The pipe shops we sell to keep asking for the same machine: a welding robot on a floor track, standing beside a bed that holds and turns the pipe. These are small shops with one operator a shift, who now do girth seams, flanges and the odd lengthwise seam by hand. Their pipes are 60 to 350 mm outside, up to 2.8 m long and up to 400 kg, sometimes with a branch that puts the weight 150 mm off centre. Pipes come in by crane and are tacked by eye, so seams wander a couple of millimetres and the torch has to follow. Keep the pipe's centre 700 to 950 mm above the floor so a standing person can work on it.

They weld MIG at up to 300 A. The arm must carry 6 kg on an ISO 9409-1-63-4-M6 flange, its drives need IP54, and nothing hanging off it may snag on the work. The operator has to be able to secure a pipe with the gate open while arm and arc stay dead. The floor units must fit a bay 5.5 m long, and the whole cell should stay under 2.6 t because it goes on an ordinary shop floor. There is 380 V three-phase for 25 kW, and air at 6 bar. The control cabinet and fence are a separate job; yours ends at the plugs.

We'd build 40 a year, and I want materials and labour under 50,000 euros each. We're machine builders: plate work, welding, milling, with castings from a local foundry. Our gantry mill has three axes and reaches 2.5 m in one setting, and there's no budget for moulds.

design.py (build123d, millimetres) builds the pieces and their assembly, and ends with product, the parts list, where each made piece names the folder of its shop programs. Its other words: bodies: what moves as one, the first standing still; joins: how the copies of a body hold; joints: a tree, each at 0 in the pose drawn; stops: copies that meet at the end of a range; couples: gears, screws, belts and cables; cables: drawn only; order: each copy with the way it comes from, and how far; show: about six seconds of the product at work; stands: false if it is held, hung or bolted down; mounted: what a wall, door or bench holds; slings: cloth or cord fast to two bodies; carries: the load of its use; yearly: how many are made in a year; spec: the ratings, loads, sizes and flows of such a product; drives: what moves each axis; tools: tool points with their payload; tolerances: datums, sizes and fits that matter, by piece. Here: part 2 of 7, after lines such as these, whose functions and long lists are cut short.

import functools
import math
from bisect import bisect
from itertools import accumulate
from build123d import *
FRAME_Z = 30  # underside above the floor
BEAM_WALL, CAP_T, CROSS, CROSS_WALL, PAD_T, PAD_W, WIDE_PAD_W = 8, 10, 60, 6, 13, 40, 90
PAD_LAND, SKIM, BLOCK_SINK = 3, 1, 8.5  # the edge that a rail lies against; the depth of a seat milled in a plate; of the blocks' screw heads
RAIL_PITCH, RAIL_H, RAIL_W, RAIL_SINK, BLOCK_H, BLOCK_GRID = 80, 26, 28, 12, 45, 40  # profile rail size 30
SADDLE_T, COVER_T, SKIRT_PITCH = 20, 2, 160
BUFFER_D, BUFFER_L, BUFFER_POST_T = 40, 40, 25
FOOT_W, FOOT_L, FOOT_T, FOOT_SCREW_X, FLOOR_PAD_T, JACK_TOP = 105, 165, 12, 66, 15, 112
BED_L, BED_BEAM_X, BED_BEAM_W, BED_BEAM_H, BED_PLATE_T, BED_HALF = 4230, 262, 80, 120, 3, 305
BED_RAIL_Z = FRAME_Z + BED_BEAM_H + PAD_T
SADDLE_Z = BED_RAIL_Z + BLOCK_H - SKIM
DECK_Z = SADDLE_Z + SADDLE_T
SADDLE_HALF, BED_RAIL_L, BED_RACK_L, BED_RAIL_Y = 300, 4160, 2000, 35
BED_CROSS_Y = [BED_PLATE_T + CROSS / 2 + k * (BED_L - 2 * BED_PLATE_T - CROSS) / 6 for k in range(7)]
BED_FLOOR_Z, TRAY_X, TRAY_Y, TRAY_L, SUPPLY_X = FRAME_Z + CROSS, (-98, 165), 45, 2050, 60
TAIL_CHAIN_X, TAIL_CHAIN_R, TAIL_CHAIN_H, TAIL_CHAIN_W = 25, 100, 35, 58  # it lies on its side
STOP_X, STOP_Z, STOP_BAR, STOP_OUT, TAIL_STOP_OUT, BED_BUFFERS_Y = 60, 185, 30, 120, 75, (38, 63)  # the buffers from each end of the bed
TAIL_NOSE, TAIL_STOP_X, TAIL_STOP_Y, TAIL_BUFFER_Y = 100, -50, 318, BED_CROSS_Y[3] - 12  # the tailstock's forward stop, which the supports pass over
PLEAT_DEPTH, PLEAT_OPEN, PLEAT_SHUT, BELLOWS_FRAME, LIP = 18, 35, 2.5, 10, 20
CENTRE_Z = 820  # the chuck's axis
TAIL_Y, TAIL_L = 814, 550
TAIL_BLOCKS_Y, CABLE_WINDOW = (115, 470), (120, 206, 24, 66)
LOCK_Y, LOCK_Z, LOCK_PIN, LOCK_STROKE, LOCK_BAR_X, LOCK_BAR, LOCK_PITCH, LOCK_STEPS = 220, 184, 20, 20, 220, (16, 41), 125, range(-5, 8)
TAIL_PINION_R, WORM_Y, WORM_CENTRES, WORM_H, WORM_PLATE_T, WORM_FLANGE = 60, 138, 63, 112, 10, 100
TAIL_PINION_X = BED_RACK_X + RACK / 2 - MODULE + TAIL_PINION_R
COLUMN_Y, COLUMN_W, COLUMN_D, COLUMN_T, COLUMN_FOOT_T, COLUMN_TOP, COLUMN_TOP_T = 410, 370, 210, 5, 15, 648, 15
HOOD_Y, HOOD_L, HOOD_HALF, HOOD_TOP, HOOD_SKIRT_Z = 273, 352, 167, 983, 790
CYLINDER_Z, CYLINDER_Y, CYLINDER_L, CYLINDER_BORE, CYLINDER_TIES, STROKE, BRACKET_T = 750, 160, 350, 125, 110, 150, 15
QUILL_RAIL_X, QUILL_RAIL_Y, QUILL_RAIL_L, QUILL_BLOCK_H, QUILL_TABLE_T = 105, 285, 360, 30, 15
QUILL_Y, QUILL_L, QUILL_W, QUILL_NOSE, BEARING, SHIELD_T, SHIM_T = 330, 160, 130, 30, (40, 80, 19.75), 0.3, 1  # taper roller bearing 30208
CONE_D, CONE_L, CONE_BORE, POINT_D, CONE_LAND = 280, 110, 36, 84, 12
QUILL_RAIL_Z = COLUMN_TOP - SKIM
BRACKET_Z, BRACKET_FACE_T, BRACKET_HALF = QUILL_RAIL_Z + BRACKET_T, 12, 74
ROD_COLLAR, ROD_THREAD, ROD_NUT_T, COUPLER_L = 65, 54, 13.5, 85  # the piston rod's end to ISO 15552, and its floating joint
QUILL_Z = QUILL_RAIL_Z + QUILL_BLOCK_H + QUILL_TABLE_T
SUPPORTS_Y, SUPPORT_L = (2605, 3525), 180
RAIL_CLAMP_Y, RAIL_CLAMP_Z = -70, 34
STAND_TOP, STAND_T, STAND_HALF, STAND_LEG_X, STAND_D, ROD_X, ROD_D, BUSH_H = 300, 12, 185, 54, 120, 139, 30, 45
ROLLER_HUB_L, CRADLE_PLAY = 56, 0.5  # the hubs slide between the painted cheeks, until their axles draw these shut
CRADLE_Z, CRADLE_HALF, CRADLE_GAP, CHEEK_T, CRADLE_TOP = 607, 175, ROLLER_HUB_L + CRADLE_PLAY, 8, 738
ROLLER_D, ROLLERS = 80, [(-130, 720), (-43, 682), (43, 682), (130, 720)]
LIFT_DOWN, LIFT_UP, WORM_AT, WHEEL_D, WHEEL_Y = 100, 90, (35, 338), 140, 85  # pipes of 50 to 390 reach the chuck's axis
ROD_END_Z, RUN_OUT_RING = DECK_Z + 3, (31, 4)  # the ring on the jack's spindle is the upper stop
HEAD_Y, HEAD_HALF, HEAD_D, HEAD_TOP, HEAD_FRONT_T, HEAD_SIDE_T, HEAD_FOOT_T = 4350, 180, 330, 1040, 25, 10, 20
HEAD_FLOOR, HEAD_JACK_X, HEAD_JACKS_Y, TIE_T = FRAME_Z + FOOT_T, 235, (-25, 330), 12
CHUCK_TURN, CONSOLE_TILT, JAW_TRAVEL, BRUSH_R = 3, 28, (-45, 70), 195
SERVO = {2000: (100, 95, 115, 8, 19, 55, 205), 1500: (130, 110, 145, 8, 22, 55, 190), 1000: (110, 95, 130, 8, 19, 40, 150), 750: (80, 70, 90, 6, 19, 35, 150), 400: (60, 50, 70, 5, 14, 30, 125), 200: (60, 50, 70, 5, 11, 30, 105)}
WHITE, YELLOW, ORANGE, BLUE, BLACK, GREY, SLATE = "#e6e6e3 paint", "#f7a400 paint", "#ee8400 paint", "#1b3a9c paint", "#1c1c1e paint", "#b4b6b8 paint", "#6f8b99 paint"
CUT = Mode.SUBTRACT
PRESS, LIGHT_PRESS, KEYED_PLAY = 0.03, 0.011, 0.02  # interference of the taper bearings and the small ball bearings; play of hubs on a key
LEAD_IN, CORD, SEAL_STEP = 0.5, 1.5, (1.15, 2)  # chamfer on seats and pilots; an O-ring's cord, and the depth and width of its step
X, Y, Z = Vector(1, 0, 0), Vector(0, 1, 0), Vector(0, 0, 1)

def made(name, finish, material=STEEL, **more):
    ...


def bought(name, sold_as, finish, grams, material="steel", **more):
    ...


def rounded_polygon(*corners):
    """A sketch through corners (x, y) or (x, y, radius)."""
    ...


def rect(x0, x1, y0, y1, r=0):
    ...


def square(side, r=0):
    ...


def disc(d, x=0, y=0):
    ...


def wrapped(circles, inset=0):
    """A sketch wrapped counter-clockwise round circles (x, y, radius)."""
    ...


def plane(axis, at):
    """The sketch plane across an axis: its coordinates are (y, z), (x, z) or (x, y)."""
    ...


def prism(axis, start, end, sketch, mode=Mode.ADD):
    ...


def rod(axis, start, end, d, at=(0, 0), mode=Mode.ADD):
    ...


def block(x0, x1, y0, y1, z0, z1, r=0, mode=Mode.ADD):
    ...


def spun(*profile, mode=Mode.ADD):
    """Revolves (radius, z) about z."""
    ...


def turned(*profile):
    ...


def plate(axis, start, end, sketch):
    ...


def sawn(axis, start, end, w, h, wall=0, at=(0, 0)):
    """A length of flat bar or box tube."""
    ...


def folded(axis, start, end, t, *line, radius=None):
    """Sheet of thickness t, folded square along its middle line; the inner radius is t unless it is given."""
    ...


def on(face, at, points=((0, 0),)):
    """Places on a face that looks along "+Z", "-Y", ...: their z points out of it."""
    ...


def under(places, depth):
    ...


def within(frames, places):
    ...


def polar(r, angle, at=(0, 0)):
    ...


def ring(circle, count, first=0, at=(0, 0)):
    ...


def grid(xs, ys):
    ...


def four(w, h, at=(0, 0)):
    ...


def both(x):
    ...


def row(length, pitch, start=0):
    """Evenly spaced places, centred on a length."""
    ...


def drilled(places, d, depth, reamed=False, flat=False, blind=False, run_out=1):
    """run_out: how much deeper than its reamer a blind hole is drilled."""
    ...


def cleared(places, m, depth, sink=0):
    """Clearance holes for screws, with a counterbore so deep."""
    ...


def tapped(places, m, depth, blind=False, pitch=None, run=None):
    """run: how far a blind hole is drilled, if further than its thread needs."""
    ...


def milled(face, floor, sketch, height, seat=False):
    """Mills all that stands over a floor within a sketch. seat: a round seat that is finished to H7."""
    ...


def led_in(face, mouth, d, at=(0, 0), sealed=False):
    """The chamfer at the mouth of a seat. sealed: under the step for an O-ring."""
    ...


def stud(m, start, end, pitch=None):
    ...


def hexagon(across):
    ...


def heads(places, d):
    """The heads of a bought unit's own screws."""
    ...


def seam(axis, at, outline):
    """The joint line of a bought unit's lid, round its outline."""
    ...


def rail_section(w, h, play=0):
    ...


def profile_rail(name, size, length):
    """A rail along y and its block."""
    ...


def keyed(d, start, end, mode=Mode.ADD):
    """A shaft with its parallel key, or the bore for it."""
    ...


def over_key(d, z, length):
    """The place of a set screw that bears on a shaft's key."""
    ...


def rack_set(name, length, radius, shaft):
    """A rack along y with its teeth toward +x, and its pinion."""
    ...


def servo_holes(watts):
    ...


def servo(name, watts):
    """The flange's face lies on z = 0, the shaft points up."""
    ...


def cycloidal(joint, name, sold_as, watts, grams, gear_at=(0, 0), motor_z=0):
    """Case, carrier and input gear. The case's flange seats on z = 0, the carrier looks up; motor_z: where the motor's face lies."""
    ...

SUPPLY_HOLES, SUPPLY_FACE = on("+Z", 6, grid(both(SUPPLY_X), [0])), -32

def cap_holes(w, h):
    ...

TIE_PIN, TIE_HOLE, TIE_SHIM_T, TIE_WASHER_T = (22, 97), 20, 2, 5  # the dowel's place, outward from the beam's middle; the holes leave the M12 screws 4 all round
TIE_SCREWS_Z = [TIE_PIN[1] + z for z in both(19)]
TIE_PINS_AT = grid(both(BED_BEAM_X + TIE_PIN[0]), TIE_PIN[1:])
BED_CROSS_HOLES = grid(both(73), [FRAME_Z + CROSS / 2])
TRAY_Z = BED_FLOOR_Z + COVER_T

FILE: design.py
TRAY_HOLES = on("+Z", TRAY_Z + 5, grid(both(SUPPLY_X), [BED_CROSS_Y[2]]))  # through the chain's fixed bracket
SUPPLY_SHELF_Y, SUPPLY_SHELF_L, SUPPLY_SHELF_Z, SUPPLY_SHELF_T, TRAY_WINDOW = BED_CROSS_Y[2] + CROSS / 2, 130, 70, 8, (160, 280)
BED_SUPPLY = Pos(0, SUPPLY_SHELF_Y + 75, SUPPLY_SHELF_Z) * Rot(0, 0, 180)


@made("Cable tray", WHITE)
def make_cable_tray():  # the tailstock's drag chain slides in it
    with BuildPart() as part:
        folded("Y", TRAY_Y, TRAY_Y + TRAY_L, COVER_T, (TRAY_X[0], TRAY_Z + 40), (TRAY_X[0], TRAY_Z - 1), (TRAY_X[1], TRAY_Z - 1), (TRAY_X[1], TRAY_Z + 40))
        block(*both(TRAY_WINDOW[0] / 2), SUPPLY_SHELF_Y + 5, SUPPLY_SHELF_Y + 5 + TRAY_WINDOW[1], BED_FLOOR_Z, TRAY_Z, 10, CUT)  # for the supply connector and its plugs
        drilled(under(TRAY_HOLES, 5), 7.5, COVER_T)
    return part.part


@made("Connector shelf", WHITE)
def make_connector_shelf():  # it holds the supply connector below the lowest reach of the jacks' spindles and guide rods
    with BuildPart() as part:
        plate("Z", SUPPLY_SHELF_Z - SUPPLY_SHELF_T, SUPPLY_SHELF_Z, rect(*both(SUPPLY_X + 15), SUPPLY_SHELF_Y, SUPPLY_SHELF_Y + SUPPLY_SHELF_L))
        tapped(within(BED_SUPPLY, under(SUPPLY_HOLES, 6)), 6, SUPPLY_SHELF_T)
    return part.part


@made("Foot plate", WHITE)
def make_foot_plate():
    with BuildPart() as part:
        plate("Z", 0, FOOT_T, rounded_polygon((0, -FOOT_L / 2), (FOOT_W, -FOOT_L / 2, 8), (FOOT_W, FOOT_L / 2, 8), (0, FOOT_L / 2)))
        tapped(on("+Z", FOOT_T, [(FOOT_SCREW_X, 0)]), 24, FOOT_T)
    return part.part


@made("Foot lug", WHITE)
def make_foot_lug():
    with BuildPart() as part:
        plate("Y", -FOOT_T / 2, FOOT_T / 2, rounded_polygon((0, 0), (100, 0), (100, 84, 62), (0, 84)))
        drilled(on("-Y", -FOOT_T / 2, [(48, 38)]), 40, FOOT_T)  # lifting eye
    return part.part


ANCHORS = grid([62], both(62))


@made("Floor pad", "#7d7b78 steel")
def make_floor_pad():
    half = [(-30, 48, 8), (30, 48, 10), (30, 88, 8), (88, 88, 8)]
    with BuildPart() as part:
        plate("Z", 0, FLOOR_PAD_T, rounded_polygon(*[(x, -y, r) for x, y, r in half], *half[::-1]))
        tapped(on("+Z", FLOOR_PAD_T), 12, FLOOR_PAD_T)
        cleared(on("+Z", FLOOR_PAD_T, ANCHORS), 16, FLOOR_PAD_T)
    return part.part


TRACK_ANCHORS = grid([0], both(110))


@made("Track floor pad", "#7d7b78 steel")
def make_track_floor_pad():  # its anchors lie in line with the jack, beside the trough
    with BuildPart() as part:
        plate("Z", 0, FLOOR_PAD_T, rect(-30, 30, *both(TRACK_ANCHORS[1][1] + 26), 8))
        tapped(on("+Z", FLOOR_PAD_T), 12, FLOOR_PAD_T)
        cleared(on("+Z", FLOOR_PAD_T, TRACK_ANCHORS), 16, FLOOR_PAD_T)
    return part.part


@bought("Jack screw", "hollow levelling screw M24, bore 13", "blackened steel", 260)
def make_jack_screw():
    with BuildPart() as part:
        rod("Z", FLOOR_PAD_T, JACK_TOP, 24)
        prism("Z", JACK_TOP - 15, JACK_TOP, hexagon(27))
        rod("Z", 0, JACK_TOP, 13, mode=CUT)
        stud(24, FLOOR_PAD_T, JACK_TOP - 16)
    return part.part


@bought("Jack lock nut", "thin nut M24", "blackened steel", 60)
def make_jack_lock_nut():
    with BuildPart() as part:
        prism("Z", 0, 12, hexagon(36))
        tapped(on("+Z", 12), 24, 12)
    return part.part


BELLOWS_FRAME_HOLES = grid((-280, 0, 280), [DECK_Z - 10])
BED_PLATE_HOLES = [(x + s * BED_BEAM_X, z) for s in (-1, 1) for x, z in cap_holes(BED_BEAM_W, BED_BEAM_H)] + BED_CROSS_HOLES + BELLOWS_FRAME_HOLES


def bed_plate():
    plate("Y", 0, BED_PLATE_T, rect(-BED_HALF, BED_HALF, FRAME_Z + 4, DECK_Z + 1, 3))
    cleared(on("-Y", 0, BED_PLATE_HOLES), 6, BED_PLATE_T)


@made("Bed end plate", YELLOW)
def make_bed_end_plate():
    with BuildPart() as part:
        bed_plate()
    return part.part


@made("Bed head plate", WHITE)
def make_bed_head_plate():
    with BuildPart() as part:
        bed_plate()
        cleared(on("-Y", 0, grid(both(BED_BEAM_X), TIE_SCREWS_Z) + TIE_PINS_AT), 12, BED_PLATE_T)
    return part.part


LIP_X = (-230, 20, 230)
BELLOWS_SPANS = [(BED_PLATE_T, TAIL_Y), (TAIL_Y + TAIL_L, SUPPORTS_Y[0] - SUPPORT_L / 2), (SUPPORTS_Y[0] + SUPPORT_L / 2, SUPPORTS_Y[1] - SUPPORT_L / 2), (SUPPORTS_Y[1] + SUPPORT_L / 2, BED_L - BED_PLATE_T)]
STOP_HALF = SUPPORT_L / 2 + STOP_OUT
TAIL_RANGE = (BED_BUFFERS_Y[0] + BUFFER_L + TAIL_STOP_OUT - TAIL_Y, TAIL_BUFFER_Y - BUFFER_L - TAIL_Y - TAIL_STOP_Y)
SUPPORT_GAP = SUPPORTS_Y[1] - SUPPORTS_Y[0] - 2 * STOP_HALF
SUPPORT_RANGES = [(TAIL_Y + TAIL_L + TAIL_NOSE + STOP_HALF - SUPPORTS_Y[0], SUPPORT_GAP), (-SUPPORT_GAP, BED_L - BED_BUFFERS_Y[1] - BUFFER_L - SUPPORTS_Y[1] - STOP_HALF)]
# The four gaps with their stops touching; one of them takes all the free travel when the other three are shut
SHUT_GAPS = [BED_BUFFERS_Y[0] + BUFFER_L + TAIL_STOP_OUT - BED_PLATE_T, TAIL_NOSE + STOP_OUT, 2 * STOP_OUT, BED_BUFFERS_Y[1] + BUFFER_L + STOP_OUT - BED_PLATE_T]
FREE_TRAVEL = sum(end - start for start, end in BELLOWS_SPANS) - sum(SHUT_GAPS)


def bellows(name, k):
    """A way cover with a pleat to spare at the longest span that the stops allow. Its end frames have a lip that lies on a saddle, or a flange that a strip clamps to an end plate."""
    length, frame = BELLOWS_SPANS[k][1] - BELLOWS_SPANS[k][0], BELLOWS_FRAME
    longest = SHUT_GAPS[k] + (FREE_TRAVEL if k else TAIL_RANGE[1] - TAIL_RANGE[0])
    pleats = math.ceil((longest - 2 * frame) / PLEAT_OPEN) + 1

    def make_bellows():
        low, count = FRAME_Z + BED_BEAM_H + 3, 2 * pleats
        arch = lambda less, t: rounded_polygon(*[(s * (SADDLE_HALF + 2 - less - a), z) for s, a, z in ((1, 0, low), (1, 0, DECK_Z - less), (-1, 0, DECK_Z - less), (-1, 0, low), (-1, t, low),
                                                                                                     (-1, t, DECK_Z - less - t), (1, t, DECK_Z - less - t), (1, t, low))])
        with BuildPart() as part:
            add(Solid.make_loft([(plane("Y", frame + i * (length - 2 * frame) / count) * arch(0.2 + (PLEAT_DEPTH - 0.2) * (i % 2), 0.8)).outer_wire() for i in range(count + 1)], ruled=True))
            for start, face, out, lipped in ((0, 0, -1, k > 0), (length - frame, length, 1, k < 3)):
                prism("Y", start, start + frame, rounded_polygon(*[(s * x, z) for s in (1, -1) for x, z in [(SADDLE_HALF - 6, DECK_Z - 18), (SADDLE_HALF - 6, low), (SADDLE_HALF + 2, low), (SADDLE_HALF + 2, DECK_Z)][::s]]))
                if lipped:
                    block(*both(LIP_X[-1] + 15), *sorted((face - frame * out, face + LIP * out)), DECK_Z, DECK_Z + 2)
                    cleared(on("+Z", DECK_Z + 2, grid(LIP_X, [face + out * LIP / 2])), 5, 2)
                else:
                    block(*both(SADDLE_HALF - 6), *sorted((face - 3 * out, face - frame * out)), DECK_Z - 18, DECK_Z - 2, mode=CUT)
                    drilled(on("-Y" if out < 0 else "+Y", face, BELLOWS_FRAME_HOLES), 10.2, 3)
        return part.part
    return bought(name, f"way cover bellows, flame-resistant fabric, 600 wide, {pleats * PLEAT_SHUT + 2 * frame:.0f} shut, {pleats * PLEAT_OPEN + 2 * frame} open", "#19191a fabric", 40 * pleats, "fabric")(make_bellows)


make_end_bellows, make_tail_bellows, make_middle_bellows, make_head_bellows = (bellows(f"{name} bellows", k) for k, name in enumerate(("End", "Tail", "Middle", "Head")))


@made("Bellows clamp strip", "zinc steel")
def make_bellows_clamp_strip():
    with BuildPart() as part:
        sawn("X", *both(SADDLE_HALF - 8), 6, 15, at=(BED_PLATE_T + 6, DECK_Z - 10))
        tapped(on("-Y", BED_PLATE_T + 3, BELLOWS_FRAME_HOLES), 6, 6)
    return part.part


@bought("Bellows sleeve", "compression limiter sleeve 6.4 x 10 x 3", "zinc steel", 1)
def make_bellows_sleeve():
    with BuildPart() as part:
        rod("Z", -3, 0, 10)
        rod("Z", -3, 0, 6.4, mode=CUT)
    return part.part


make_bed_rail, make_bed_block = profile_rail("Bed", 30, BED_RAIL_L // 2)  # two matched lengths a side, butted
make_bed_rack, make_bed_pinion = rack_set("Tailstock", BED_RACK_L, TAIL_PINION_R, 25)


def block_holes(x, ys):
    return [p for s in both(x) for y in ys for p in four(BLOCK_GRID, BLOCK_GRID, (s, y))]


def block_seats(level, x, start, end):
    """Two strips milled in the underside of a plate, for its blocks."""
    for side in (-1, 1):
        milled("-Z", level + SKIM, rect(*sorted((side * (x - 30), side * (x + 70))), start - 30, end + 30), SKIM)


def skirt_holes(length):
    return on("+Z", DECK_Z + COVER_T, grid([SADDLE_HALF - 8], row(length, min(length - 70, SKIRT_PITCH), -length / 2)))


SADDLE_TOOLING = on("+Z", DECK_Z, four(190, 90))  # holes that hold it on the mill


def saddle(length, blocks_y):
    """What all saddles share, about their middle: the plate, and the holes for blocks, bellows and skirts."""
    plate("Z", SADDLE_Z, DECK_Z, rect(-SADDLE_HALF, SADDLE_HALF, -length / 2, length / 2))
    block_seats(SADDLE_Z, BED_BEAM_X, *both(length / 2))
    drilled(SADDLE_TOOLING, 8, SADDLE_T)
    cleared(on("+Z", DECK_Z, block_holes(BED_BEAM_X, blocks_y)), 8, SADDLE_T, BLOCK_SINK)
    tapped(on("+Z", DECK_Z, grid(LIP_X, both(length / 2 - LIP / 2))), 5, 10, True)
    tapped(under(within([Pos(), Rot(0, 0, 180)], skirt_holes(length)), COVER_T), 5, 10, True)


def skirt(length, key_holes=()):
    with BuildPart() as part:
        folded("Y", -length / 2 + 1, length / 2 - 1, COVER_T, (SADDLE_HALF + 3, DECK_Z - 52), (SADDLE_HALF + 3, DECK_Z + 1), (SADDLE_HALF - 22, DECK_Z + 1))
        cleared(skirt_holes(length), 5, COVER_T)
        for at in key_holes:
            drilled(on("+X", SADDLE_HALF + 4, [at]), 10, COVER_T)
    return part.part


def stop_bar(start, end, x=STOP_X, w=STOP_BAR):
    sawn("Y", start, end, w, STOP_BAR, at=(x + (w - STOP_BAR) / 2, SADDLE_Z - STOP_BAR / 2))


# ---------------------------------------------------------------- tailstock
WORM_PLATE_HOLES = on("+Z", DECK_Z + WORM_PLATE_T, [(TAIL_PINION_X + x, WORM_Y + y) for x, y in ((-98, -89), (-98, 61), (98, -89), (98, -15))])
WORM_HOLES = on("-Z", DECK_Z, ring(95, 4, 45, (TAIL_PINION_X, WORM_Y)))
COLUMN_HOLES = on("+Z", DECK_Z + COLUMN_FOOT_T, grid(both(214), [COLUMN_Y - 95, COLUMN_Y, COLUMN_Y + 95]))
LOCK_HOLES = on("+Z", DECK_Z, grid((124, 158, 192), (LOCK_Y - 20, LOCK_Y + 20)))
VALVE_BLOCK_HOLES = on("+Z", DECK_Z, grid([198], (77, 107)))
TAIL_MIDDLE, TAIL_EARTH = Pos(0, TAIL_L / 2, 0), Pos(82, 45, DECK_Z)
STATION_X, STATION_Y, STATION_LEAD = COLUMN_W / 2 - 30, COLUMN_Y + COLUMN_D / 2 + 40, (95, COLUMN_Y - 20)  # the second stop button, and where its lead passes the saddle


@made("Tailstock saddle", "#9a9c9c paint")
def make_tailstock_saddle():
    middle = TAIL_MIDDLE.inverse()
    with BuildPart() as part:
        saddle(TAIL_L, [y - TAIL_L / 2 for y in TAIL_BLOCKS_Y])
        drilled(within(middle, on("+Z", DECK_Z, [(TAIL_PINION_X, WORM_Y)])), 130, SADDLE_T)
        tapped(within(middle, under(WORM_PLATE_HOLES, WORM_PLATE_T)), 8, SADDLE_T)
        tapped(within(middle, under(COLUMN_HOLES, COLUMN_FOOT_T)), 12, SADDLE_T)
        prism("Z", SADDLE_Z, DECK_Z, middle * rect(*CABLE_WINDOW, 10), CUT)
        drilled(within(middle, on("+Z", DECK_Z, [STATION_LEAD])), 20, SADDLE_T)
        cleared(within(middle, LOCK_HOLES), 10, SADDLE_T, 11)
        cleared(within(middle, VALVE_BLOCK_HOLES), 6, SADDLE_T, 8)
        tapped([middle * TAIL_EARTH], 6, 10, True)
    return part.part


LOCK_UNIT = f"air shot pin cylinder, bore 32, stroke {LOCK_STROKE}, 6 bar, with guided hardened pin {LOCK_PIN} for 15 kN across, and two reed switches"
LOCK_FACE = LOCK_BAR_X - LOCK_BAR[0] / 2 - 4


@bought("Tailstock lock", LOCK_UNIT, "blackened steel", 1700)
def make_tailstock_lock():
    with BuildPart() as part:
        block(LOCK_FACE - 108, LOCK_FACE, LOCK_Y - 30, LOCK_Y + 30, BED_RAIL_Z + 2, SADDLE_Z, 3)
        rod("X", LOCK_FACE - 100, LOCK_FACE, LOCK_PIN + 0.05, (LOCK_Y, LOCK_Z), CUT)
        rod("X", LOCK_FACE - 100, LOCK_FACE - 88 + LOCK_STROKE, 32.1, (LOCK_Y, LOCK_Z), CUT)
        tapped(under(LOCK_HOLES, SADDLE_T), 10, 13)
    return part.part


@bought("Tailstock lock pin", LOCK_UNIT, "ground steel", 300)
def make_tailstock_lock_pin():
    r = LOCK_PIN / 2
    with BuildPart() as part:
        spun((0, -100), (16, -100), (16, -88), (r, -88), (r, -2), (r - 2, 1), (0, 1))
    return part.part


CHAIN_FOOT_Y, TAIL_CHAIN_AT = CABLE_WINDOW[2] - 8, (TAIL_CHAIN_X + TAIL_CHAIN_R, TRAY_Z + TAIL_CHAIN_W / 2)
TAIL_CHAIN_HOLES = on("-Y", CHAIN_FOOT_Y - 5, [(TAIL_CHAIN_AT[0] + x, TAIL_CHAIN_AT[1]) for x in both(25)])
TAIL_CHAIN_EARS = rect(TAIL_CHAIN_AT[0] - 31, TAIL_CHAIN_AT[0] + 31, TRAY_Z + 6, TRAY_Z + TAIL_CHAIN_W - 6, 3)


@bought("Tailstock valve block", "valve and socket block 24 V, 6 bar: monitored dump valve, two 5/3 spring-centred solenoid valves with pilot checks, hand releases, throttles and silencers; motor, encoder and switch sockets; chain foot", BLACK, 1500, "aluminium")
def make_tailstock_valve_block():
    with BuildPart() as part:
        block(CABLE_WINDOW[0] - 8, CABLE_WINDOW[1] + 4, CHAIN_FOOT_Y, 116, SADDLE_Z - 38, SADDLE_Z, 4)
        prism("Y", CHAIN_FOOT_Y, CHAIN_FOOT_Y + 10, rect(TAIL_CHAIN_AT[0] - 31, TAIL_CHAIN_AT[0] + 31, TRAY_Z + 6, SADDLE_Z - 20, 3))
        rod("Y", CHAIN_FOOT_Y, CHAIN_FOOT_Y + 10, 30, TAIL_CHAIN_AT, CUT)
        tapped(under(VALVE_BLOCK_HOLES, SADDLE_T), 6, 12)
        tapped(under(TAIL_CHAIN_HOLES, 5), 6, 10)
    return part.part


TAIL_CHAIN_ENDS = (BED_CROSS_Y[2] - 100, TAIL_Y + CHAIN_FOOT_Y)
TAIL_LOOP_Y = TAIL_CHAIN_ENDS[1] - 5 + TAIL_RANGE[0] / 2


@bought("Tailstock drag chain", "closed drag chain 25 x 44, radius 100, for running on its side, with end brackets", "#29292b plastic", 1600, "PA6")
def make_tailstock_drag_chain():
    fixed, moving = TAIL_CHAIN_ENDS

    def band(half):
        x, a, b = TAIL_CHAIN_X, TAIL_CHAIN_R + half, TAIL_CHAIN_R - half
        return rounded_polygon((x - b, fixed), (x - a, fixed), (x - a, TAIL_LOOP_Y - a, a), (x + a, TAIL_LOOP_Y - a, a), (x + a, moving), (x + b, moving), (x + b, TAIL_LOOP_Y - b, b), (x - b, TAIL_LOOP_Y - b, b))
    with BuildPart() as part:
        prism("Z", TRAY_Z, TRAY_Z + TAIL_CHAIN_W, band(TAIL_CHAIN_H / 2))
        prism("Y", moving - 5, moving, TAIL_CHAIN_EARS)
        block(TAIL_CHAIN_X - TAIL_CHAIN_R - TAIL_CHAIN_H / 2, SUPPLY_X + 12, fixed - 20, BED_CROSS_Y[2] + 21, TRAY_Z, TRAY_Z + 5)
        prism("Z", TRAY_Z + 7, TRAY_Z + TAIL_CHAIN_W - 7, band(12.5), CUT)
        cleared(within(Pos(0, TAIL_Y, 0), TAIL_CHAIN_HOLES) + TRAY_HOLES, 6, 5)
    return part.part


@made("Tailstock skirt", YELLOW)
def make_tailstock_skirt():
    return skirt(TAIL_L)


NOSE_Y, SWITCH_T = TAIL_L + TAIL_NOSE, 20
SWITCH_HOLES = on("+X", STOP_X + STOP_BAR / 2 + SWITCH_T, grid((NOSE_Y - 45, NOSE_Y - 25), [SADDLE_Z - STOP_BAR / 2]))


@made("Tailstock stop bar", "#9a9c9c paint")
def make_tailstock_stop_bar():
    with BuildPart() as part:
        stop_bar(-TAIL_STOP_OUT, NOSE_Y)
        tapped(under(SWITCH_HOLES, SWITCH_T), 4, 12, True)
    return part.part


@bought("Tailstock switch", "inductive proximity switch 24 V, block 20 x 26 x 55, range 10", "#e07818 plastic", 70, "PBT")
def make_tailstock_switch():  # it halts the drive short of a roller support
    x = STOP_X + STOP_BAR / 2
    with BuildPart() as part:
        block(x, x + SWITCH_T, NOSE_Y - 57, NOSE_Y - 2, SADDLE_Z - STOP_BAR + 2, SADDLE_Z - 2, 2)
        cleared(SWITCH_HOLES, 4, SWITCH_T)
    return part.part


@made("Tailstock stop block", "#9a9c9c paint")
def make_tailstock_stop_block():
    with BuildPart() as part:
        stop_bar(TAIL_STOP_Y - 60, TAIL_STOP_Y, TAIL_STOP_X)
    return part.part


@made("Worm gearbox plate", "blackened steel")
def make_worm_gearbox_plate():
    with BuildPart() as part:
        plate("Z", DECK_Z, DECK_Z + WORM_PLATE_T, rect(TAIL_PINION_X - 112, TAIL_PINION_X + 112, WORM_Y - 104, WORM_Y + 76, 6))
        drilled(on("-Z", DECK_Z, [(TAIL_PINION_X, WORM_Y)]), 40, WORM_PLATE_T)
        cleared(WORM_PLATE_HOLES + WORM_HOLES, 8, WORM_PLATE_T)
    return part.part


WORM_BOX = Pos(TAIL_PINION_X, WORM_Y, DECK_Z + WORM_PLATE_T)
WORM_MOTOR = Location(Plane((WORM_FLANGE, WORM_CENTRES, WORM_H / 2), -Z, -X))
WORM_UNIT = "worm gearbox size 63, 50 to 1, with output shaft and servo flange"


@bought("Worm gearbox", WORM_UNIT, "#1650b4 paint", 5200, "aluminium")
def make_worm_gearbox():
    with BuildPart() as part:
        block(-66, 66, -66, 98, 0, WORM_H - 4, 22)
        for z in range(30, 84, 12):  # cooling fins
            block(-70, 70, -70, 100, z, z + 4, 20)
        for x in both(52):  # feet, with their slots
            for z in (0, WORM_H - 26):
                block(x - 20, x + 20, -72, 102, z, z + 22, 3)
                prism("Y", -72, -60, rect(x - 12, x + 12, z + 6, z + 16, 4), CUT)
        rod("Z", WORM_H - 4, WORM_H, 112)
        rod("Y", -73, -60, 18, (0, WORM_H / 2))  # oil plug
        rod("X", 60, WORM_FLANGE, 70, (WORM_CENTRES, WORM_H / 2))
        prism("X", WORM_FLANGE - 16, WORM_FLANGE, rect(WORM_CENTRES - 55, WORM_CENTRES + 55, 1, WORM_H - 1, 8))
        rod("X", WORM_FLANGE - 6, WORM_FLANGE, SERVO[1000][1], (WORM_CENTRES, WORM_H / 2), CUT)
        rod("X", -50, WORM_FLANGE, 30.1, (WORM_CENTRES, WORM_H / 2), CUT)
        rod("Z", 0, WORM_H, 38.1, mode=CUT)
        rod("Z", 40, 72, 95.6, mode=CUT)
        rod("Z", WORM_H - 2, WORM_H, 80, mode=CUT)
        tapped(on("-Z", 0, ring(95, 4, 45)), 8, 14)
        tapped(on("+Z", WORM_H, ring(95, 8)), 8, 14)
        tapped(within(WORM_MOTOR, on("-Z", 0, servo_holes(1000))), 8, 16)
    return part.part


@bought("Worm gearbox output", WORM_UNIT, "bright steel", 1500)
def make_worm_gearbox_output():
    with BuildPart() as part:
        rod("Z", 0, WORM_H, 38)
        rod("Z", 40.1, 71.9, 95.4)  # the wheel
        rod("Z", WORM_H - 1.5, WORM_H + 1, 74)
        rod("Z", WORM_H, WORM_H + 7, 34)
        keyed(25, BED_RAIL_Z + 2 - DECK_Z - WORM_PLATE_T, 0)
    return part.part


@bought("Worm gearbox worm", WORM_UNIT, "bright steel", 600)
def make_worm_gearbox_worm():
    with BuildPart() as part:
        rod("Z", 8, WORM_FLANGE + 49.9, 30)
        keyed(SERVO[1000][4], 8, SERVO[1000][5], CUT)
    return part.part


make_tail_motor, make_tail_rotor = servo("Tailstock", 1000)
COLUMN_LOW, COLUMN_HIGH = DECK_Z + COLUMN_FOOT_T, COLUMN_TOP - COLUMN_TOP_T


@made("Column foot", WHITE)
def make_column_foot():
    with BuildPart() as part:
        plate("Z", DECK_Z, COLUMN_LOW, rect(-240, 240, COLUMN_Y - 122, COLUMN_Y + 118, 12))
        block(-120, 120, COLUMN_Y - 60, COLUMN_Y + 60, DECK_Z, COLUMN_LOW, 20, CUT)
        cleared(COLUMN_HOLES, 12, COLUMN_FOOT_T)
    return part.part


@made("Column half", WHITE)
def make_column_half():
    x, y = (COLUMN_W - COLUMN_T) / 2, (COLUMN_D - COLUMN_T) / 2
    with BuildPart() as part:
        folded("Z", COLUMN_LOW, COLUMN_HIGH, COLUMN_T, (-x, 0), (-x, -y), (x, -y), (x, 0))
    return part.part


def gusset(w, h, t, toe=12):
    with BuildPart() as part:
        plate("Y", -t / 2, t / 2, rounded_polygon((0, 0), (w, 0), (w, toe), (12, h), (0, h)))
    return part.part


@made("Column gusset", WHITE)
def make_column_gusset():
    return gusset(48, 190, 10)


HOOD_HOLES = on("+Z", COLUMN_TOP + COVER_T, grid([HOOD_HALF + 15], (-150, 0, 150)))
HOOD_SIDES = [Pos(0, HOOD_Y + HOOD_L / 2, 0) * Rot(0, 0, a) for a in (0, 180)]
BRACKET_HOLES = on("+Z", BRACKET_Z, grid((*both(22), *both(66)), (HOOD_Y + 14, HOOD_Y + 110)))
QUILL_RAIL_HOLES = grid(both(QUILL_RAIL_X), row(QUILL_RAIL_L, 60, QUILL_RAIL_Y))
STATION_HOLES, STATION_WAY = on("+Z", COLUMN_TOP, [(STATION_X, STATION_Y + y) for y in both(25)]), grid([STATION_X - 5], (STATION_Y, COLUMN_Y + 65))
COLUMN_TOOLING = on("+Z", COLUMN_TOP, grid(both(145), (335, 620)))  # holes that hold it on the mill


@made("Column top", WHITE)
def make_column_top():
    with BuildPart() as part:
        plate("Z", COLUMN_HIGH, COLUMN_TOP, rect(-197, 197, HOOD_Y - 4, QUILL_RAIL_Y + QUILL_RAIL_L + 5, 6))
        for side in (-1, 1):  # the rails' seats
            milled("+Z", QUILL_RAIL_Z, rect(*sorted((side * (QUILL_RAIL_X - 10), side * (QUILL_RAIL_X + 14))), HOOD_Y - 30, QUILL_RAIL_Y + QUILL_RAIL_L + 30), SKIM)
        milled("+Z", QUILL_RAIL_Z, rect(-84, 84, HOOD_Y - 30, HOOD_Y + 140, 10), SKIM)  # the cylinder bracket's seat, level with theirs
        tapped(under(within(HOOD_SIDES, HOOD_HOLES), COVER_T) + on("+Z", QUILL_RAIL_Z, QUILL_RAIL_HOLES), 5, 9, True)
        cleared(STATION_HOLES, 4, COLUMN_TOP_T)
        drilled(on("+Z", COLUMN_TOP, STATION_WAY), 16, COLUMN_TOP_T)
        drilled(COLUMN_TOOLING, 8, COLUMN_TOP_T)
        tapped(under(BRACKET_HOLES, BRACKET_T), 10, COLUMN_TOP_T - SKIM)
    return part.part


STATION_UNIT = "latching emergency stop button, 2 NC, in a yellow box with two M4 inserts"


@bought("Stop station", STATION_UNIT, "#f2c200 plastic", 130, "PC")
def make_stop_station():  # on the column's outer corner, its button toward the operator's side of the bed
    with BuildPart() as part:
        prism("X", COLUMN_W / 2 - 53, COLUMN_W / 2, rect(STATION_Y - 34, STATION_Y + 34, COLUMN_HIGH - 68, COLUMN_HIGH, 5))
        tapped(under(STATION_HOLES, COLUMN_TOP_T), 4, 8)
    return part.part


def mushroom():
    with BuildPart() as part:
        spun((0, 0), (13, 0), (13, 16), (20, 16), (20, 28, 6), (0, 28))
    return part.part


@bought("Stop station button", STATION_UNIT, "red plastic", 60, "ABS")
def make_stop_station_button():
    return mushroom()


@made("Hood side", YELLOW)
def make_hood_side():
    with BuildPart() as part:
        folded("Y", -HOOD_L / 2 + COVER_T, HOOD_L / 2 - COVER_T, COVER_T, (HOOD_HALF - 1, HOOD_TOP - COVER_T), (HOOD_HALF - 1, COLUMN_TOP + 1), (HOOD_HALF + 28, COLUMN_TOP + 1))
        for end in (-1, 1):  # clear of the top's bends
            prism("X", HOOD_HALF - COVER_T, HOOD_HALF, rounded_polygon(*[(end * (HOOD_L / 2 - a), HOOD_TOP - b) for a, b in ((1, 1), (5, 1), (1, 5))]), CUT)
        cleared(HOOD_HOLES, 5, COVER_T)
    return part.part


HANDLE_HOLES = on("-Z", HOOD_TOP - COVER_T, grid((25, 125), [HOOD_Y + 150]))


@made("Hood top", YELLOW)
def make_hood_top():
    with BuildPart() as part:
        folded("X", -HOOD_HALF, HOOD_HALF, COVER_T, (HOOD_Y + 1, HOOD_SKIRT_Z), (HOOD_Y + 1, HOOD_TOP - 1), (HOOD_Y + HOOD_L - 1, HOOD_TOP - 1), (HOOD_Y + HOOD_L - 1, HOOD_TOP - 18))
        cleared(HANDLE_HOLES, 5, COVER_T)
    return part.part


@bought("Hood handle", "flat bow handle 100, tapped M5", "chrome", 70, "zinc")
def make_hood_handle():
    with BuildPart() as part:
        prism("Y", -14, 14, rounded_polygon((-60, 0), (-40, 0), (-40, 9), (40, 9), (40, 0), (60, 0), (60, 14, 6), (-60, 14, 6)))
        tapped(on("-Z", 0, grid(both(50), [0])), 5, 10)
    return part.part


CYLINDER_HOLES = on("+Y", CYLINDER_Y + BRACKET_FACE_T, four(CYLINDER_TIES, CYLINDER_TIES, (0, CYLINDER_Z)))


@made("Cylinder bracket foot", WHITE)
def make_cylinder_bracket_foot():
    with BuildPart() as part:
        plate("Z", QUILL_RAIL_Z, BRACKET_Z, rect(-81, 81, CYLINDER_Y, HOOD_Y + 127))
        cleared(BRACKET_HOLES, 10, BRACKET_T)
    return part.part


@made("Cylinder bracket face", WHITE)
def make_cylinder_bracket_face():  # milled square to the foot after welding
    front = CYLINDER_Y + BRACKET_FACE_T
    with BuildPart() as part:
        plate("Y", front - BRACKET_T, front, rounded_polygon((-BRACKET_HALF, BRACKET_Z), (BRACKET_HALF, BRACKET_Z), (BRACKET_HALF, CYLINDER_Z + 74, 6), (-BRACKET_HALF, CYLINDER_Z + 74, 6)))
        milled("-Y", CYLINDER_Y, Pos(0, CYLINDER_Z) * square(200), BRACKET_T - BRACKET_FACE_T)
        drilled(on("+Y", front, [(0, CYLINDER_Z)]), 61, BRACKET_T)
        cleared(CYLINDER_HOLES, 12, BRACKET_T)
    return part.part


@made("Cylinder bracket rib", WHITE)
def make_cylinder_bracket_rib():
    return gusset(85, 150, 8, 34)


CYLINDER_UNIT = f"air cylinder ISO 15552, bore {CYLINDER_BORE}, stroke {STROKE}, 6 bar, G1/2, with two reed switches"
PISTON_Z, PORTS_Z = -CYLINDER_L + 60, (-CYLINDER_L + 45, -35)

@bought("Air cylinder", CYLINDER_UNIT, "#cfcabc aluminium", 7500, "aluminium")
def make_air_cylinder():
    with BuildPart() as part:
        rod("Z", -CYLINDER_L, 0, 138)
        for at in four(CYLINDER_TIES, CYLINDER_TIES):  # the profile's tie channels
            rod("Z", -CYLINDER_L, 0, 28, at)
        for at in grid(both(67), both(14)) + grid(both(14), [-67]):  # grooves for the reed switches
            rod("Z", 50 - CYLINDER_L, -50, 6, at, CUT)
        for z in (-CYLINDER_L, -50):  # end caps
            prism("Z", z, z + 50, square(126, 8))
        with BuildSketch(Plane.XY.offset(-CYLINDER_L)):  # pockets between the rear cap's rim, hub and ribs
            Circle(65)
            Circle(31, mode=CUT)
            with PolarLocations(0, 4, angular_range=180):
                Rectangle(140, 3, mode=CUT)
        extrude(amount=24, mode=CUT)
        rod("Z", 0, 30, 60)
        rod("Z", PISTON_Z, PISTON_Z + 60 + STROKE, CYLINDER_BORE + 0.1, mode=CUT)
        rod("Z", PISTON_Z, 30, 32.1, mode=CUT)
        for z in PORTS_Z:  # push-in fittings
            rod("Y", 62, 92, 22, (0, z))
        drilled(on("-Z", -CYLINDER_L, four(CYLINDER_TIES, CYLINDER_TIES)), 21, 8)
        heads(on("-Z", 8 - CYLINDER_L, four(CYLINDER_TIES, CYLINDER_TIES)), 18)
        tapped(on("+Z", 0, four(CYLINDER_TIES, CYLINDER_TIES)), 12, 22)
    return part.part


@bought("Air cylinder rod", CYLINDER_UNIT, "chrome", 3600)
def make_air_cylinder_rod():
    with BuildPart() as part:
        rod("Z", PISTON_Z, PISTON_Z + 60, CYLINDER_BORE)
        rod("Z", PISTON_Z, ROD_COLLAR, 32)
        for x in both(18.5):  # flats for a spanner of 27
            block(x - 5, x + 5, -16, 16, ROD_COLLAR - 13, ROD_COLLAR, mode=CUT)
        rod("Z", ROD_COLLAR, ROD_COLLAR + 3, 24)
        rod("Z", ROD_COLLAR + 3, ROD_COLLAR + ROD_THREAD, 27)
        stud(27, ROD_COLLAR + 3, ROD_COLLAR + ROD_THREAD)
    return part.part


COUPLER_Z = QUILL_Y - CYLINDER_Y - COUPLER_L


@bought("Rod lock nut", "thin nut ISO 8675, M27 x 2", "zinc steel", 90)
def make_rod_lock_nut():
    with BuildPart() as part:
        prism("Z", -ROD_NUT_T, 0, hexagon(41))
        tapped(on("+Z", 0), 27, ROD_NUT_T)
    return part.part


@bought("Rod coupler", "self-aligning rod coupler M27 x 2, 30 kN, floats 2 mm all round and 5 degrees", "blackened steel", 1500)
def make_rod_coupler():  # it keeps side load off the rod and the quill's rails; its ball and socket are drawn as one
    with BuildPart() as part:
        prism("Z", 0, 30, hexagon(41))
        spun((0, 30), (33, 30, 3), (33, COUPLER_L - 14, 3), (0, COUPLER_L - 14))
        prism("Z", COUPLER_L - 14, COUPLER_L, hexagon(41))
        rod("Z", COUPLER_L, COUPLER_L + 36, 27)
        stud(27, COUPLER_L, COUPLER_L + 36)
        tapped(on("-Z", 0), 27, 40)
    return part.part


make_quill_rail, make_quill_block = profile_rail("Quill", 20, QUILL_RAIL_L)
QUILL_BLOCKS = grid(both(QUILL_RAIL_X), (QUILL_Y + 40, QUILL_Y + QUILL_L - 40))
QUILL_BLOCK_HOLES = on("+Z", QUILL_Z, [p for at in QUILL_BLOCKS for p in four(32, 36, at)])
QUILL_HOLES = on("-Z", QUILL_Z - QUILL_TABLE_T, four(92, 100, (0, QUILL_Y + QUILL_L / 2)))


@made("Quill table", "zinc steel")
def make_quill_table():
    with BuildPart() as part:
        plate("Z", QUILL_Z - QUILL_TABLE_T, QUILL_Z, rect(-135, 135, QUILL_Y, QUILL_Y + QUILL_L, 5))
        cleared(QUILL_BLOCK_HOLES, 5, QUILL_TABLE_T)
        cleared(QUILL_HOLES, 12, QUILL_TABLE_T)
    return part.part


QUILL_NIPPLE = on("+X", QUILL_W / 2, [(QUILL_Y + QUILL_L / 2, CENTRE_Z)])


@made("Quill housing", "blackened steel", "steel C45")
def make_quill_housing():
    with BuildPart() as part:
        sawn("Y", QUILL_Y - 2, QUILL_Y + QUILL_L + 2, QUILL_W, 190, at=(0, QUILL_Z + 95))
        for face, y, out in (("-Y", QUILL_Y, -1), ("+Y", QUILL_Y + QUILL_L, 1)):
            milled(face, y, rect(-QUILL_W, QUILL_W, QUILL_Z - 20, QUILL_Z + 210), 2)
            milled(face, y - out * BEARING[2], disc(BEARING[1] - PRESS, 0, CENTRE_Z), BEARING[2], seat=True)
            milled(face, y - out * (BEARING[2] + 3), disc(69, 0, CENTRE_Z), 3)  # clear of the cage
            led_in(face, y, BEARING[1] - PRESS, (0, CENTRE_Z))
        drilled(on("-Y", QUILL_Y + BEARING[2] + 3, [(0, CENTRE_Z)]), 45, QUILL_L - 2 * BEARING[2] - 6, flat=True)
        tapped(on("-Y", QUILL_Y, [(0, CYLINDER_Z)]), 27, 42, True)
        tapped(under(QUILL_HOLES, QUILL_TABLE_T), 12, 24, True)
        tapped(QUILL_NIPPLE, 6, 8, True, run=QUILL_W / 2 - 20)
    return part.part


@bought("Grease nipple", "straight cone-head grease nipple, thread M6", "zinc steel", 3)
def make_grease_nipple():
    with BuildPart() as part:
        spun((0, -5.5), (3, -5.5), (3, 3), (2.2, 6), (3.25, 8, 1.5), (1.5, 10.5), (0, 10.5))
        prism("Z", 0, 3, hexagon(7))
        stud(6, 0, -5.5)
    return part.part


SPINDLE_BEARING = "taper roller bearing 30208 to ISO 355, bore 40, outside 80, width 19.75"


@bought("Spindle bearing cup", SPINDLE_BEARING, "ground steel", 160, "bearing steel")
def make_spindle_bearing_cup():
    with BuildPart() as part:
        spun((33, 0), (BEARING[1] / 2, 0), (BEARING[1] / 2, 16), (37, 16))
    return part.part


@bought("Spindle bearing cone", SPINDLE_BEARING, "ground steel", 260, "bearing steel")
def make_spindle_bearing_cone():
    with BuildPart() as part:
        spun((BEARING[0] / 2, BEARING[2] - 18), (33.4, BEARING[2] - 18), (36.95, 16), (28, BEARING[2]), (BEARING[0] / 2, BEARING[2]))
    return part.part


@bought("Spindle shield", "Nilos sealing ring 30208 AV", "zinc steel", 14)
def make_spindle_shield():
    top = BEARING[2] + SHIELD_T
    with BuildPart() as part:
        spun((BEARING[0] / 2 + 0.05, BEARING[2]), (38, BEARING[2]), (38, 16.05), (38 + SHIELD_T, 16.05), (38 + SHIELD_T, top), (BEARING[0] / 2 + 0.05, top))
    return part.part


SPINDLE_START, SPINDLE_END = SHIM_T - SHIELD_T, QUILL_L + QUILL_NOSE


@made("Tail spindle", "bright steel", "steel C45")
def make_tail_spindle():  # only the front cone is pressed on; the rear one slides, to be set
    tight, free, seat, nose = (BEARING[0] + PRESS) / 2, BEARING[0] / 2 - 0.01, QUILL_L - BEARING[2], CONE_BORE / 2 - 0.01
    with BuildPart() as part:
        turned((0, SPINDLE_START), (free - LEAD_IN, SPINDLE_START), (free, SPINDLE_START + LEAD_IN), (free, seat - 1), (tight, seat), (tight, QUILL_L + SHIELD_T), (27, QUILL_L + SHIELD_T), (27, SPINDLE_END),
               (nose, SPINDLE_END), (nose, SPINDLE_END + 17), (nose - 1, SPINDLE_END + 18), (0, SPINDLE_END + 18))
        tapped(on("-Z", SPINDLE_START) + on("+Z", SPINDLE_END + 18), 12, 28, True)
    return part.part


@bought("Spindle shim", f"laminated shim 13 x 37 x {SHIM_T}, steel, in leaves of 0.025", "bright steel", 7)
def make_spindle_shim():  # between the spindle's end and its washer; peeled until the bearings have 0.02 to 0.05 of end play
    with BuildPart() as part:
        spun((6.5, -SHIELD_T), (18.5, -SHIELD_T), (18.5, SPINDLE_START), (6.5, SPINDLE_START))
    return part.part


@made("Pipe centre", "blackened steel", "steel C45")
def make_pipe_centre():  # a bull-nose cone for pipes of 85 to 275 bore
    r = CONE_BORE / 2
    with BuildPart() as part:
        turned((r + LEAD_IN, 0), (CONE_D / 2, 0), (CONE_D / 2, CONE_LAND), (POINT_D / 2, CONE_L), (r + LEAD_IN, CONE_L), (r, CONE_L - LEAD_IN), (r, LEAD_IN))
    return part.part


POINT_TIP = CONE_L + CONE_LAND + round((POINT_D / 2 - 0.6) / math.tan(math.radians(30)), 1)


@made("Centre point", "blackened steel", "steel C45")
def make_centre_point():  # 60 degrees, for smaller pipes and for centre holes to DIN 332; it screws onto a stud in the spindle and clamps the cone
    r = CONE_BORE / 2 - 0.04
    with BuildPart() as part:
        turned((0, 20), (r - LEAD_IN, 20), (r, 20 + LEAD_IN), (r, CONE_L), (POINT_D / 2, CONE_L), (POINT_D / 2, CONE_L + CONE_LAND), (0.6, POINT_TIP), (0, POINT_TIP))
        tapped(on("-Z", 20), 12, 24, True)
        drilled(on("+X", POINT_D / 2, [(0, CONE_L + CONE_LAND / 2)]), 6, 10, blind=True)  # for a pin spanner
    return part.part


# ---------------------------------------------------------------- roller supports
ROD_AT = grid(both(ROD_X), [0])
RAIL_CLAMP_AT, RAIL_CLAMP_HOLES = Pos(BED_BEAM_X, RAIL_CLAMP_Y, BED_RAIL_Z), on("+Z", DECK_Z - BED_RAIL_Z, four(22, 22))
JACK_HOLES = on("+Z", STAND_TOP + 14, four(110, 84, (12, 0)))
BUSH_HOLES = on("+Z", 8, ring(58, 4, 45))
BUSHES = [Pos(x, 0, STAND_TOP) for x in both(ROD_X)]


@made("Support saddle", WHITE)
def make_support_saddle():
    with BuildPart() as part:
        saddle(SUPPORT_L, [0])
        drilled(on("+Z", DECK_Z, ROD_AT + [(0, 0)]), 40, SADDLE_T)
        cleared(within(RAIL_CLAMP_AT, RAIL_CLAMP_HOLES), 6, SADDLE_T, 8)
    return part.part


@bought("Rail clamp", "manual clamp for a profile rail 30, 2000 N, its jaws drawn shut by a socket screw", "blackened steel", 450)
def make_rail_clamp():
    with BuildPart() as part:
        block(-30, 30, -19, 19, 6, BLOCK_H)
        prism("Y", -19, 19, rail_section(RAIL_W - 0.14, RAIL_H, 0.05), CUT)
        rod("X", 30, 38, 13, (0, RAIL_CLAMP_Z))
        prism("X", 33, 38, Pos(0, RAIL_CLAMP_Z) * hexagon(6), CUT)
        tapped(under(RAIL_CLAMP_HOLES, SADDLE_T - SKIM), 6, 10)
    return part.part


@made("Support skirt", YELLOW)
def make_support_skirt():
    return skirt(SUPPORT_L, [(RAIL_CLAMP_Y, BED_RAIL_Z + RAIL_CLAMP_Z)])  # a hole for the rail clamp's key


@made("Support stop bar", WHITE)
def make_support_stop_bar():
    with BuildPart() as part:
        stop_bar(*both(STOP_HALF), w=STOP_BAR + SWITCH_T)
    return part.part


@made("Stand leg", WHITE)
def make_stand_leg():
    with BuildPart() as part:
        plate("X", -STAND_T / 2, STAND_T / 2, rect(-STAND_D / 2, STAND_D / 2, DECK_Z, STAND_TOP - STAND_T))
    return part.part


@made("Stand gusset", WHITE)
def make_stand_gusset():
    return gusset(42, 58, 10)


@made("Stand knee", WHITE)
def make_stand_knee():
    return gusset(36, 40, 10, 6)


LIP_COVER_HOLES = on("+Z", DECK_Z + 2 + COVER_T, grid(LIP_X, [SUPPORT_L / 2 - LIP / 2]))


@made("Lip cover", YELLOW)
def make_lip_cover():  # it keeps spatter off the bellows' end frame on the chuck's side
    with BuildPart() as part:
        plate("Z", DECK_Z + 2, DECK_Z + 2 + COVER_T, rect(*both(SADDLE_HALF - 24), SUPPORT_L / 2 - LIP - 2, SUPPORT_L / 2 + LIP, 2))
        cleared(LIP_COVER_HOLES, 5, COVER_T)
    return part.part


@made("Stand top", WHITE)
def make_stand_top():
    with BuildPart() as part:
        plate("Z", STAND_TOP - STAND_T, STAND_TOP, rect(-STAND_HALF, STAND_HALF, -STAND_D / 2, STAND_D / 2, 3))
        drilled(on("+Z", STAND_TOP, ROD_AT + [(0, 0)]), 33, STAND_T)
        tapped(under(JACK_HOLES, 14), 8, STAND_T)
        tapped(under(within(BUSHES, BUSH_HOLES), 8), 5, STAND_T)
    return part.part


@made("Guide bush", "grey steel", "cast iron")
def make_guide_bush():
    r = ROD_D / 2
    with BuildPart() as part:
        turned((r + 0.5, 0), (36, 0), (36, 8), (22, 8), (22, BUSH_H - 1), (21, BUSH_H), (r, BUSH_H), (r, 0.5))
        cleared(BUSH_HOLES, 5, 8)
    return part.part


@made("Guide rod", "chrome", "steel C45")
def make_guide_rod():
    r, step = ROD_D / 2 - 0.025, STAND_TOP + BUSH_H + LIFT_DOWN  # the step is the lower stop
    with BuildPart() as part:
        turned((0, ROD_END_Z), (r - 1, ROD_END_Z), (r, ROD_END_Z + 1), (r, step), (16.5, step), (16.5, CRADLE_Z), (0, CRADLE_Z))
        tapped(on("+Z", CRADLE_Z), 10, 22, True)
    return part.part


JACK_UNIT = "worm screw jack 10 kN, 6 to 1, with self-locking lead screw Tr28 x 6, second guide bush and run-out stop"
JACK_FLANGE_HOLES = on("-Z", CRADLE_Z - 10, ring(66, 4, 45))


@bought("Screw jack", JACK_UNIT, "#1c48a0 paint", 4200, "cast iron")
def make_screw_jack():
    with BuildPart() as part:
        block(-55, 79, -54, 54, STAND_TOP, STAND_TOP + 14, 8)
        spun((0, STAND_TOP), (46, STAND_TOP), (44, STAND_TOP + 72, 10), (26, STAND_TOP + 74), (24, STAND_TOP + 88), (0, STAND_TOP + 88))
        rod("Y", -52, 52, 46, WORM_AT)
        for face, y in zip(("-Y", "+Y"), both(52)):  # the worm's end caps
            seam("Y", 0.9 * y, disc(46, *WORM_AT))
            heads(on(face, y, ring(34, 4, 45, WORM_AT)), 8)
        rod("Z", STAND_TOP, STAND_TOP + 88, 28.1, mode=CUT)
        rod("Z", STAND_TOP, ROD_END_Z + RUN_OUT_RING[1] + LIFT_UP, RUN_OUT_RING[0] + 0.5, mode=CUT)
        rod("Y", -52, 52, 14.1, WORM_AT, CUT)
        rod("Y", -20, 20, 40.1, WORM_AT, CUT)
        cleared(JACK_HOLES, 8, 14)
    return part.part


@bought("Screw jack spindle", JACK_UNIT, "grey steel", 2300)
def make_screw_jack_spindle():
    with BuildPart() as part:
        rod("Z", ROD_END_Z, CRADLE_Z, 28)
        rod("Z", ROD_END_Z, ROD_END_Z + RUN_OUT_RING[1], RUN_OUT_RING[0])
        rod("Z", CRADLE_Z - 10, CRADLE_Z, 86)
        cleared(JACK_FLANGE_HOLES, 8, 10)
    return part.part


@bought("Screw jack worm", JACK_UNIT, "bright steel", 500)
def make_screw_jack_worm():
    with BuildPart() as part:
        rod("Z", -60, 60, 14)
        rod("Z", -19.9, 19.9, 40)
        for z in (-WHEEL_Y, 60):
            keyed(14, z, z + WHEEL_Y - 60)
    return part.part


@bought("Handwheel", "three-spoke handwheel 140, keyed bore 14, with handle", "chrome", 600, "cast iron")
def make_handwheel():
    with BuildPart() as part:
        r = WHEEL_D / 2
        rod("Z", -22, 3, 32)
        spun((r - 15, 3, 4), (r, 3, 5), (r, 21, 5), (r - 15, 21, 4))
        spoke = Solid.extrude(plane("Y", -5) * rounded_polygon((12, -11), (r - 18, 8), (r - 10, 8), (r - 10, 16), (r - 20, 16), (12, -2)), Y * 10)
        add([spoke.rotate(Axis.Z, angle) for angle in (20, 140, 260)])
        rod("Z", 13, 62, 11, polar(r - 7.5, 200))
        keyed(14, -22, 0, CUT)
        tapped(over_key(14, -16, 7.6), 4, 7.6)
    return part.part


CRADLE_FLOOR = CRADLE_Z + STAND_T


@made("Cradle floor", WHITE)
def make_cradle_floor():
    with BuildPart() as part:
        plate("Z", CRADLE_Z, CRADLE_FLOOR, rect(-CRADLE_HALF - 12, CRADLE_HALF + 12, -50, 50, 4))
        cleared(on("+Z", CRADLE_FLOOR, ROD_AT), 10, STAND_T)
        tapped(under(JACK_FLANGE_HOLES, 10), 8, STAND_T)
    return part.part


@made("Cradle cheek", WHITE)
def make_cradle_cheek():
    with BuildPart() as part:
        plate("Y", -CHEEK_T / 2, CHEEK_T / 2, rounded_polygon((-CRADLE_HALF, CRADLE_FLOOR), (CRADLE_HALF, CRADLE_FLOOR), (CRADLE_HALF, CRADLE_TOP + 4, 4), (108, CRADLE_TOP + 4, 10), (0, 682, 130), (-108, CRADLE_TOP + 4, 10), (-CRADLE_HALF, CRADLE_TOP + 4, 4)))
        for x, z in ROLLERS:  # the axles are set in slots
            prism("Y", -CHEEK_T / 2, CHEEK_T / 2, wrapped([(x - 12, z, 5.25), (x + 12, z, 5.25)]), CUT)
    return part.part


@made("Cradle end", WHITE)
def make_cradle_end():
    with BuildPart() as part:
        plate("X", -CHEEK_T / 2, CHEEK_T / 2, rect(-CRADLE_GAP / 2, CRADLE_GAP / 2, CRADLE_FLOOR, 690))
    return part.part


ROLLER_UNIT = "support roller 80 x 50 on two sealed ball bearings, bore 10"


@bought("Roller", ROLLER_UNIT, "#8d8468 steel", 1500)
def make_roller():
    with BuildPart() as part:
        spun((15.05, -25), (ROLLER_D / 2, -25, 2), (ROLLER_D / 2, 25, 2), (15.05, 25), (15.05, 20), (18.05, 20), (18.05, -20), (15.05, -20))
    return part.part


@bought("Roller hub", ROLLER_UNIT, "bright steel", 300)
def make_roller_hub():
    with BuildPart() as part:
        rod("Z", *both(ROLLER_HUB_L / 2), 30)
        rod("Z", -19.9, 19.9, 36)
        rod("Z", *both(ROLLER_HUB_L / 2), 10.1, mode=CUT)
    return part.part


# ---------------------------------------------------------------- headstock
HEAD_SPOT, HEAD_PLATE, HEAD_PLATE_T, HEAD_TOP_T = 4, 230, 24, 10  # the reducer's seat is sunk, so that its pilot stands out behind and centres the motor plate
CHUCK_SEAT = Location(Plane((0, HEAD_SPOT, CENTRE_Z), X, -Y))
HEAD_WALL = HEAD_FRONT_T - HEAD_SPOT - SKIM
HEAD_MOTOR_Z = -HEAD_WALL - HEAD_PLATE_T
HEAD_PLATE_SCREWS = ring(280, 4, 45)
HEAD_PLATE_HOLES, HEAD_PORTS = on("-Z", HEAD_MOTOR_Z, HEAD_PLATE_SCREWS), on("-Z", HEAD_MOTOR_Z, grid([0], both(92)))  # drain and fill, behind the door
HEAD_DOOR_HOLES = on("+Y", HEAD_D + COVER_T, grid(both(HEAD_HALF - 22), (90, 530, 970)))
BRUSH_AT = Pos(0, 0, CENTRE_Z - BRUSH_R)
BRUSH_HOLES = on("-Y", -10, grid(both(22), [-85]))  # below the chuck, so that the holder comes out with the chuck in place
CONSOLE_AT = Pos(125, 90, HEAD_TOP)
CONSOLE_PLATE_HOLES = on("+Z", 8, grid([-15], (-52, 212)))
CONSOLE_HOLES = on("-Z", 0, grid([10], (0, 160)))
TIE_Y = BED_L + TIE_SHIM_T - HEAD_Y
TIE_HOLES, TIE_PINS = (on("+Y", TIE_Y + TIE_T, places) for places in (grid(both(BED_BEAM_X), TIE_SCREWS_Z), TIE_PINS_AT))
make_head_case, make_head_carrier, make_head_gear = cycloidal("chuck", "Chuck", "sealed cycloidal reducer size 110, 161 to 1, 1078 N m, with main bearings", 1500, 17400, motor_z=HEAD_MOTOR_Z)
make_head_motor, make_head_rotor = servo("Chuck", 1500)


@made("Pedestal foot", WHITE)
def make_pedestal_foot():  # it stands on four jack screws, which bring the chuck's axis into line with the tail centre
    with BuildPart() as part:
        plate("Z", HEAD_FLOOR - HEAD_FOOT_T, HEAD_FLOOR, rounded_polygon((-265, TIE_Y + TIE_T), (265, TIE_Y + TIE_T), (265, 370, 15), (-265, 370, 15)))
        tapped(on("+Z", HEAD_FLOOR, grid(both(HEAD_JACK_X), HEAD_JACKS_Y)), 24, HEAD_FOOT_T)
    return part.part


@made("Pedestal tie", WHITE)
def make_pedestal_tie():  # it floats on its screws while the chuck is jacked into line; then it is shimmed, drawn tight, and reamed with the bed's caps for the dowels
    with BuildPart() as part:
        plate("Y", TIE_Y, TIE_Y + TIE_T, rect(*both(BED_BEAM_X + BED_BEAM_W / 2), HEAD_FLOOR - HEAD_FOOT_T, FRAME_Z + BED_BEAM_H, 4))
        drilled(on("+Y", TIE_Y + TIE_T, [p for p in BED_PLATE_HOLES if p not in BELLOWS_FRAME_HOLES]), TIE_HOLE, TIE_T)  # over the head plate's screws
        drilled(TIE_HOLES, TIE_HOLE, TIE_T)
        drilled(TIE_PINS, 10, TIE_T, reamed=True)
    return part.part


@made("Tie shim", "zinc steel")
def make_tie_shim():  # dropped over a side's two screws; cut from the sheet that fills the gap there when the chuck is square to the rails
    low, top = TIE_SCREWS_Z[0] - 15, FRAME_Z + BED_BEAM_H + 8
    with BuildPart() as part:
        plate("Y", BED_L, BED_L + TIE_SHIM_T, rect(*both(12), low, top, 2))
        prism("Y", BED_L, BED_L + TIE_SHIM_T, wrapped([(0, low - 10, 6.5), (0, TIE_SCREWS_Z[1], 6.5)]), CUT)
    return part.part


@bought("Tie washer", "heavy clamping washer DIN 6340, 13 x 35 x 5, hardened", "blackened steel", 32)
def make_tie_washer():
    with BuildPart() as part:
        spun((6.5, 0), (17.5, 0), (17.5, TIE_WASHER_T), (6.5, TIE_WASHER_T))
    return part.part


@made("Pedestal tie rib", WHITE)
def make_pedestal_tie_rib():
    with BuildPart() as part:
        plate("X", -HEAD_SIDE_T / 2, HEAD_SIDE_T / 2, rect(TIE_Y + TIE_T, 0, HEAD_FLOOR, FRAME_Z + BED_BEAM_H))
    return part.part
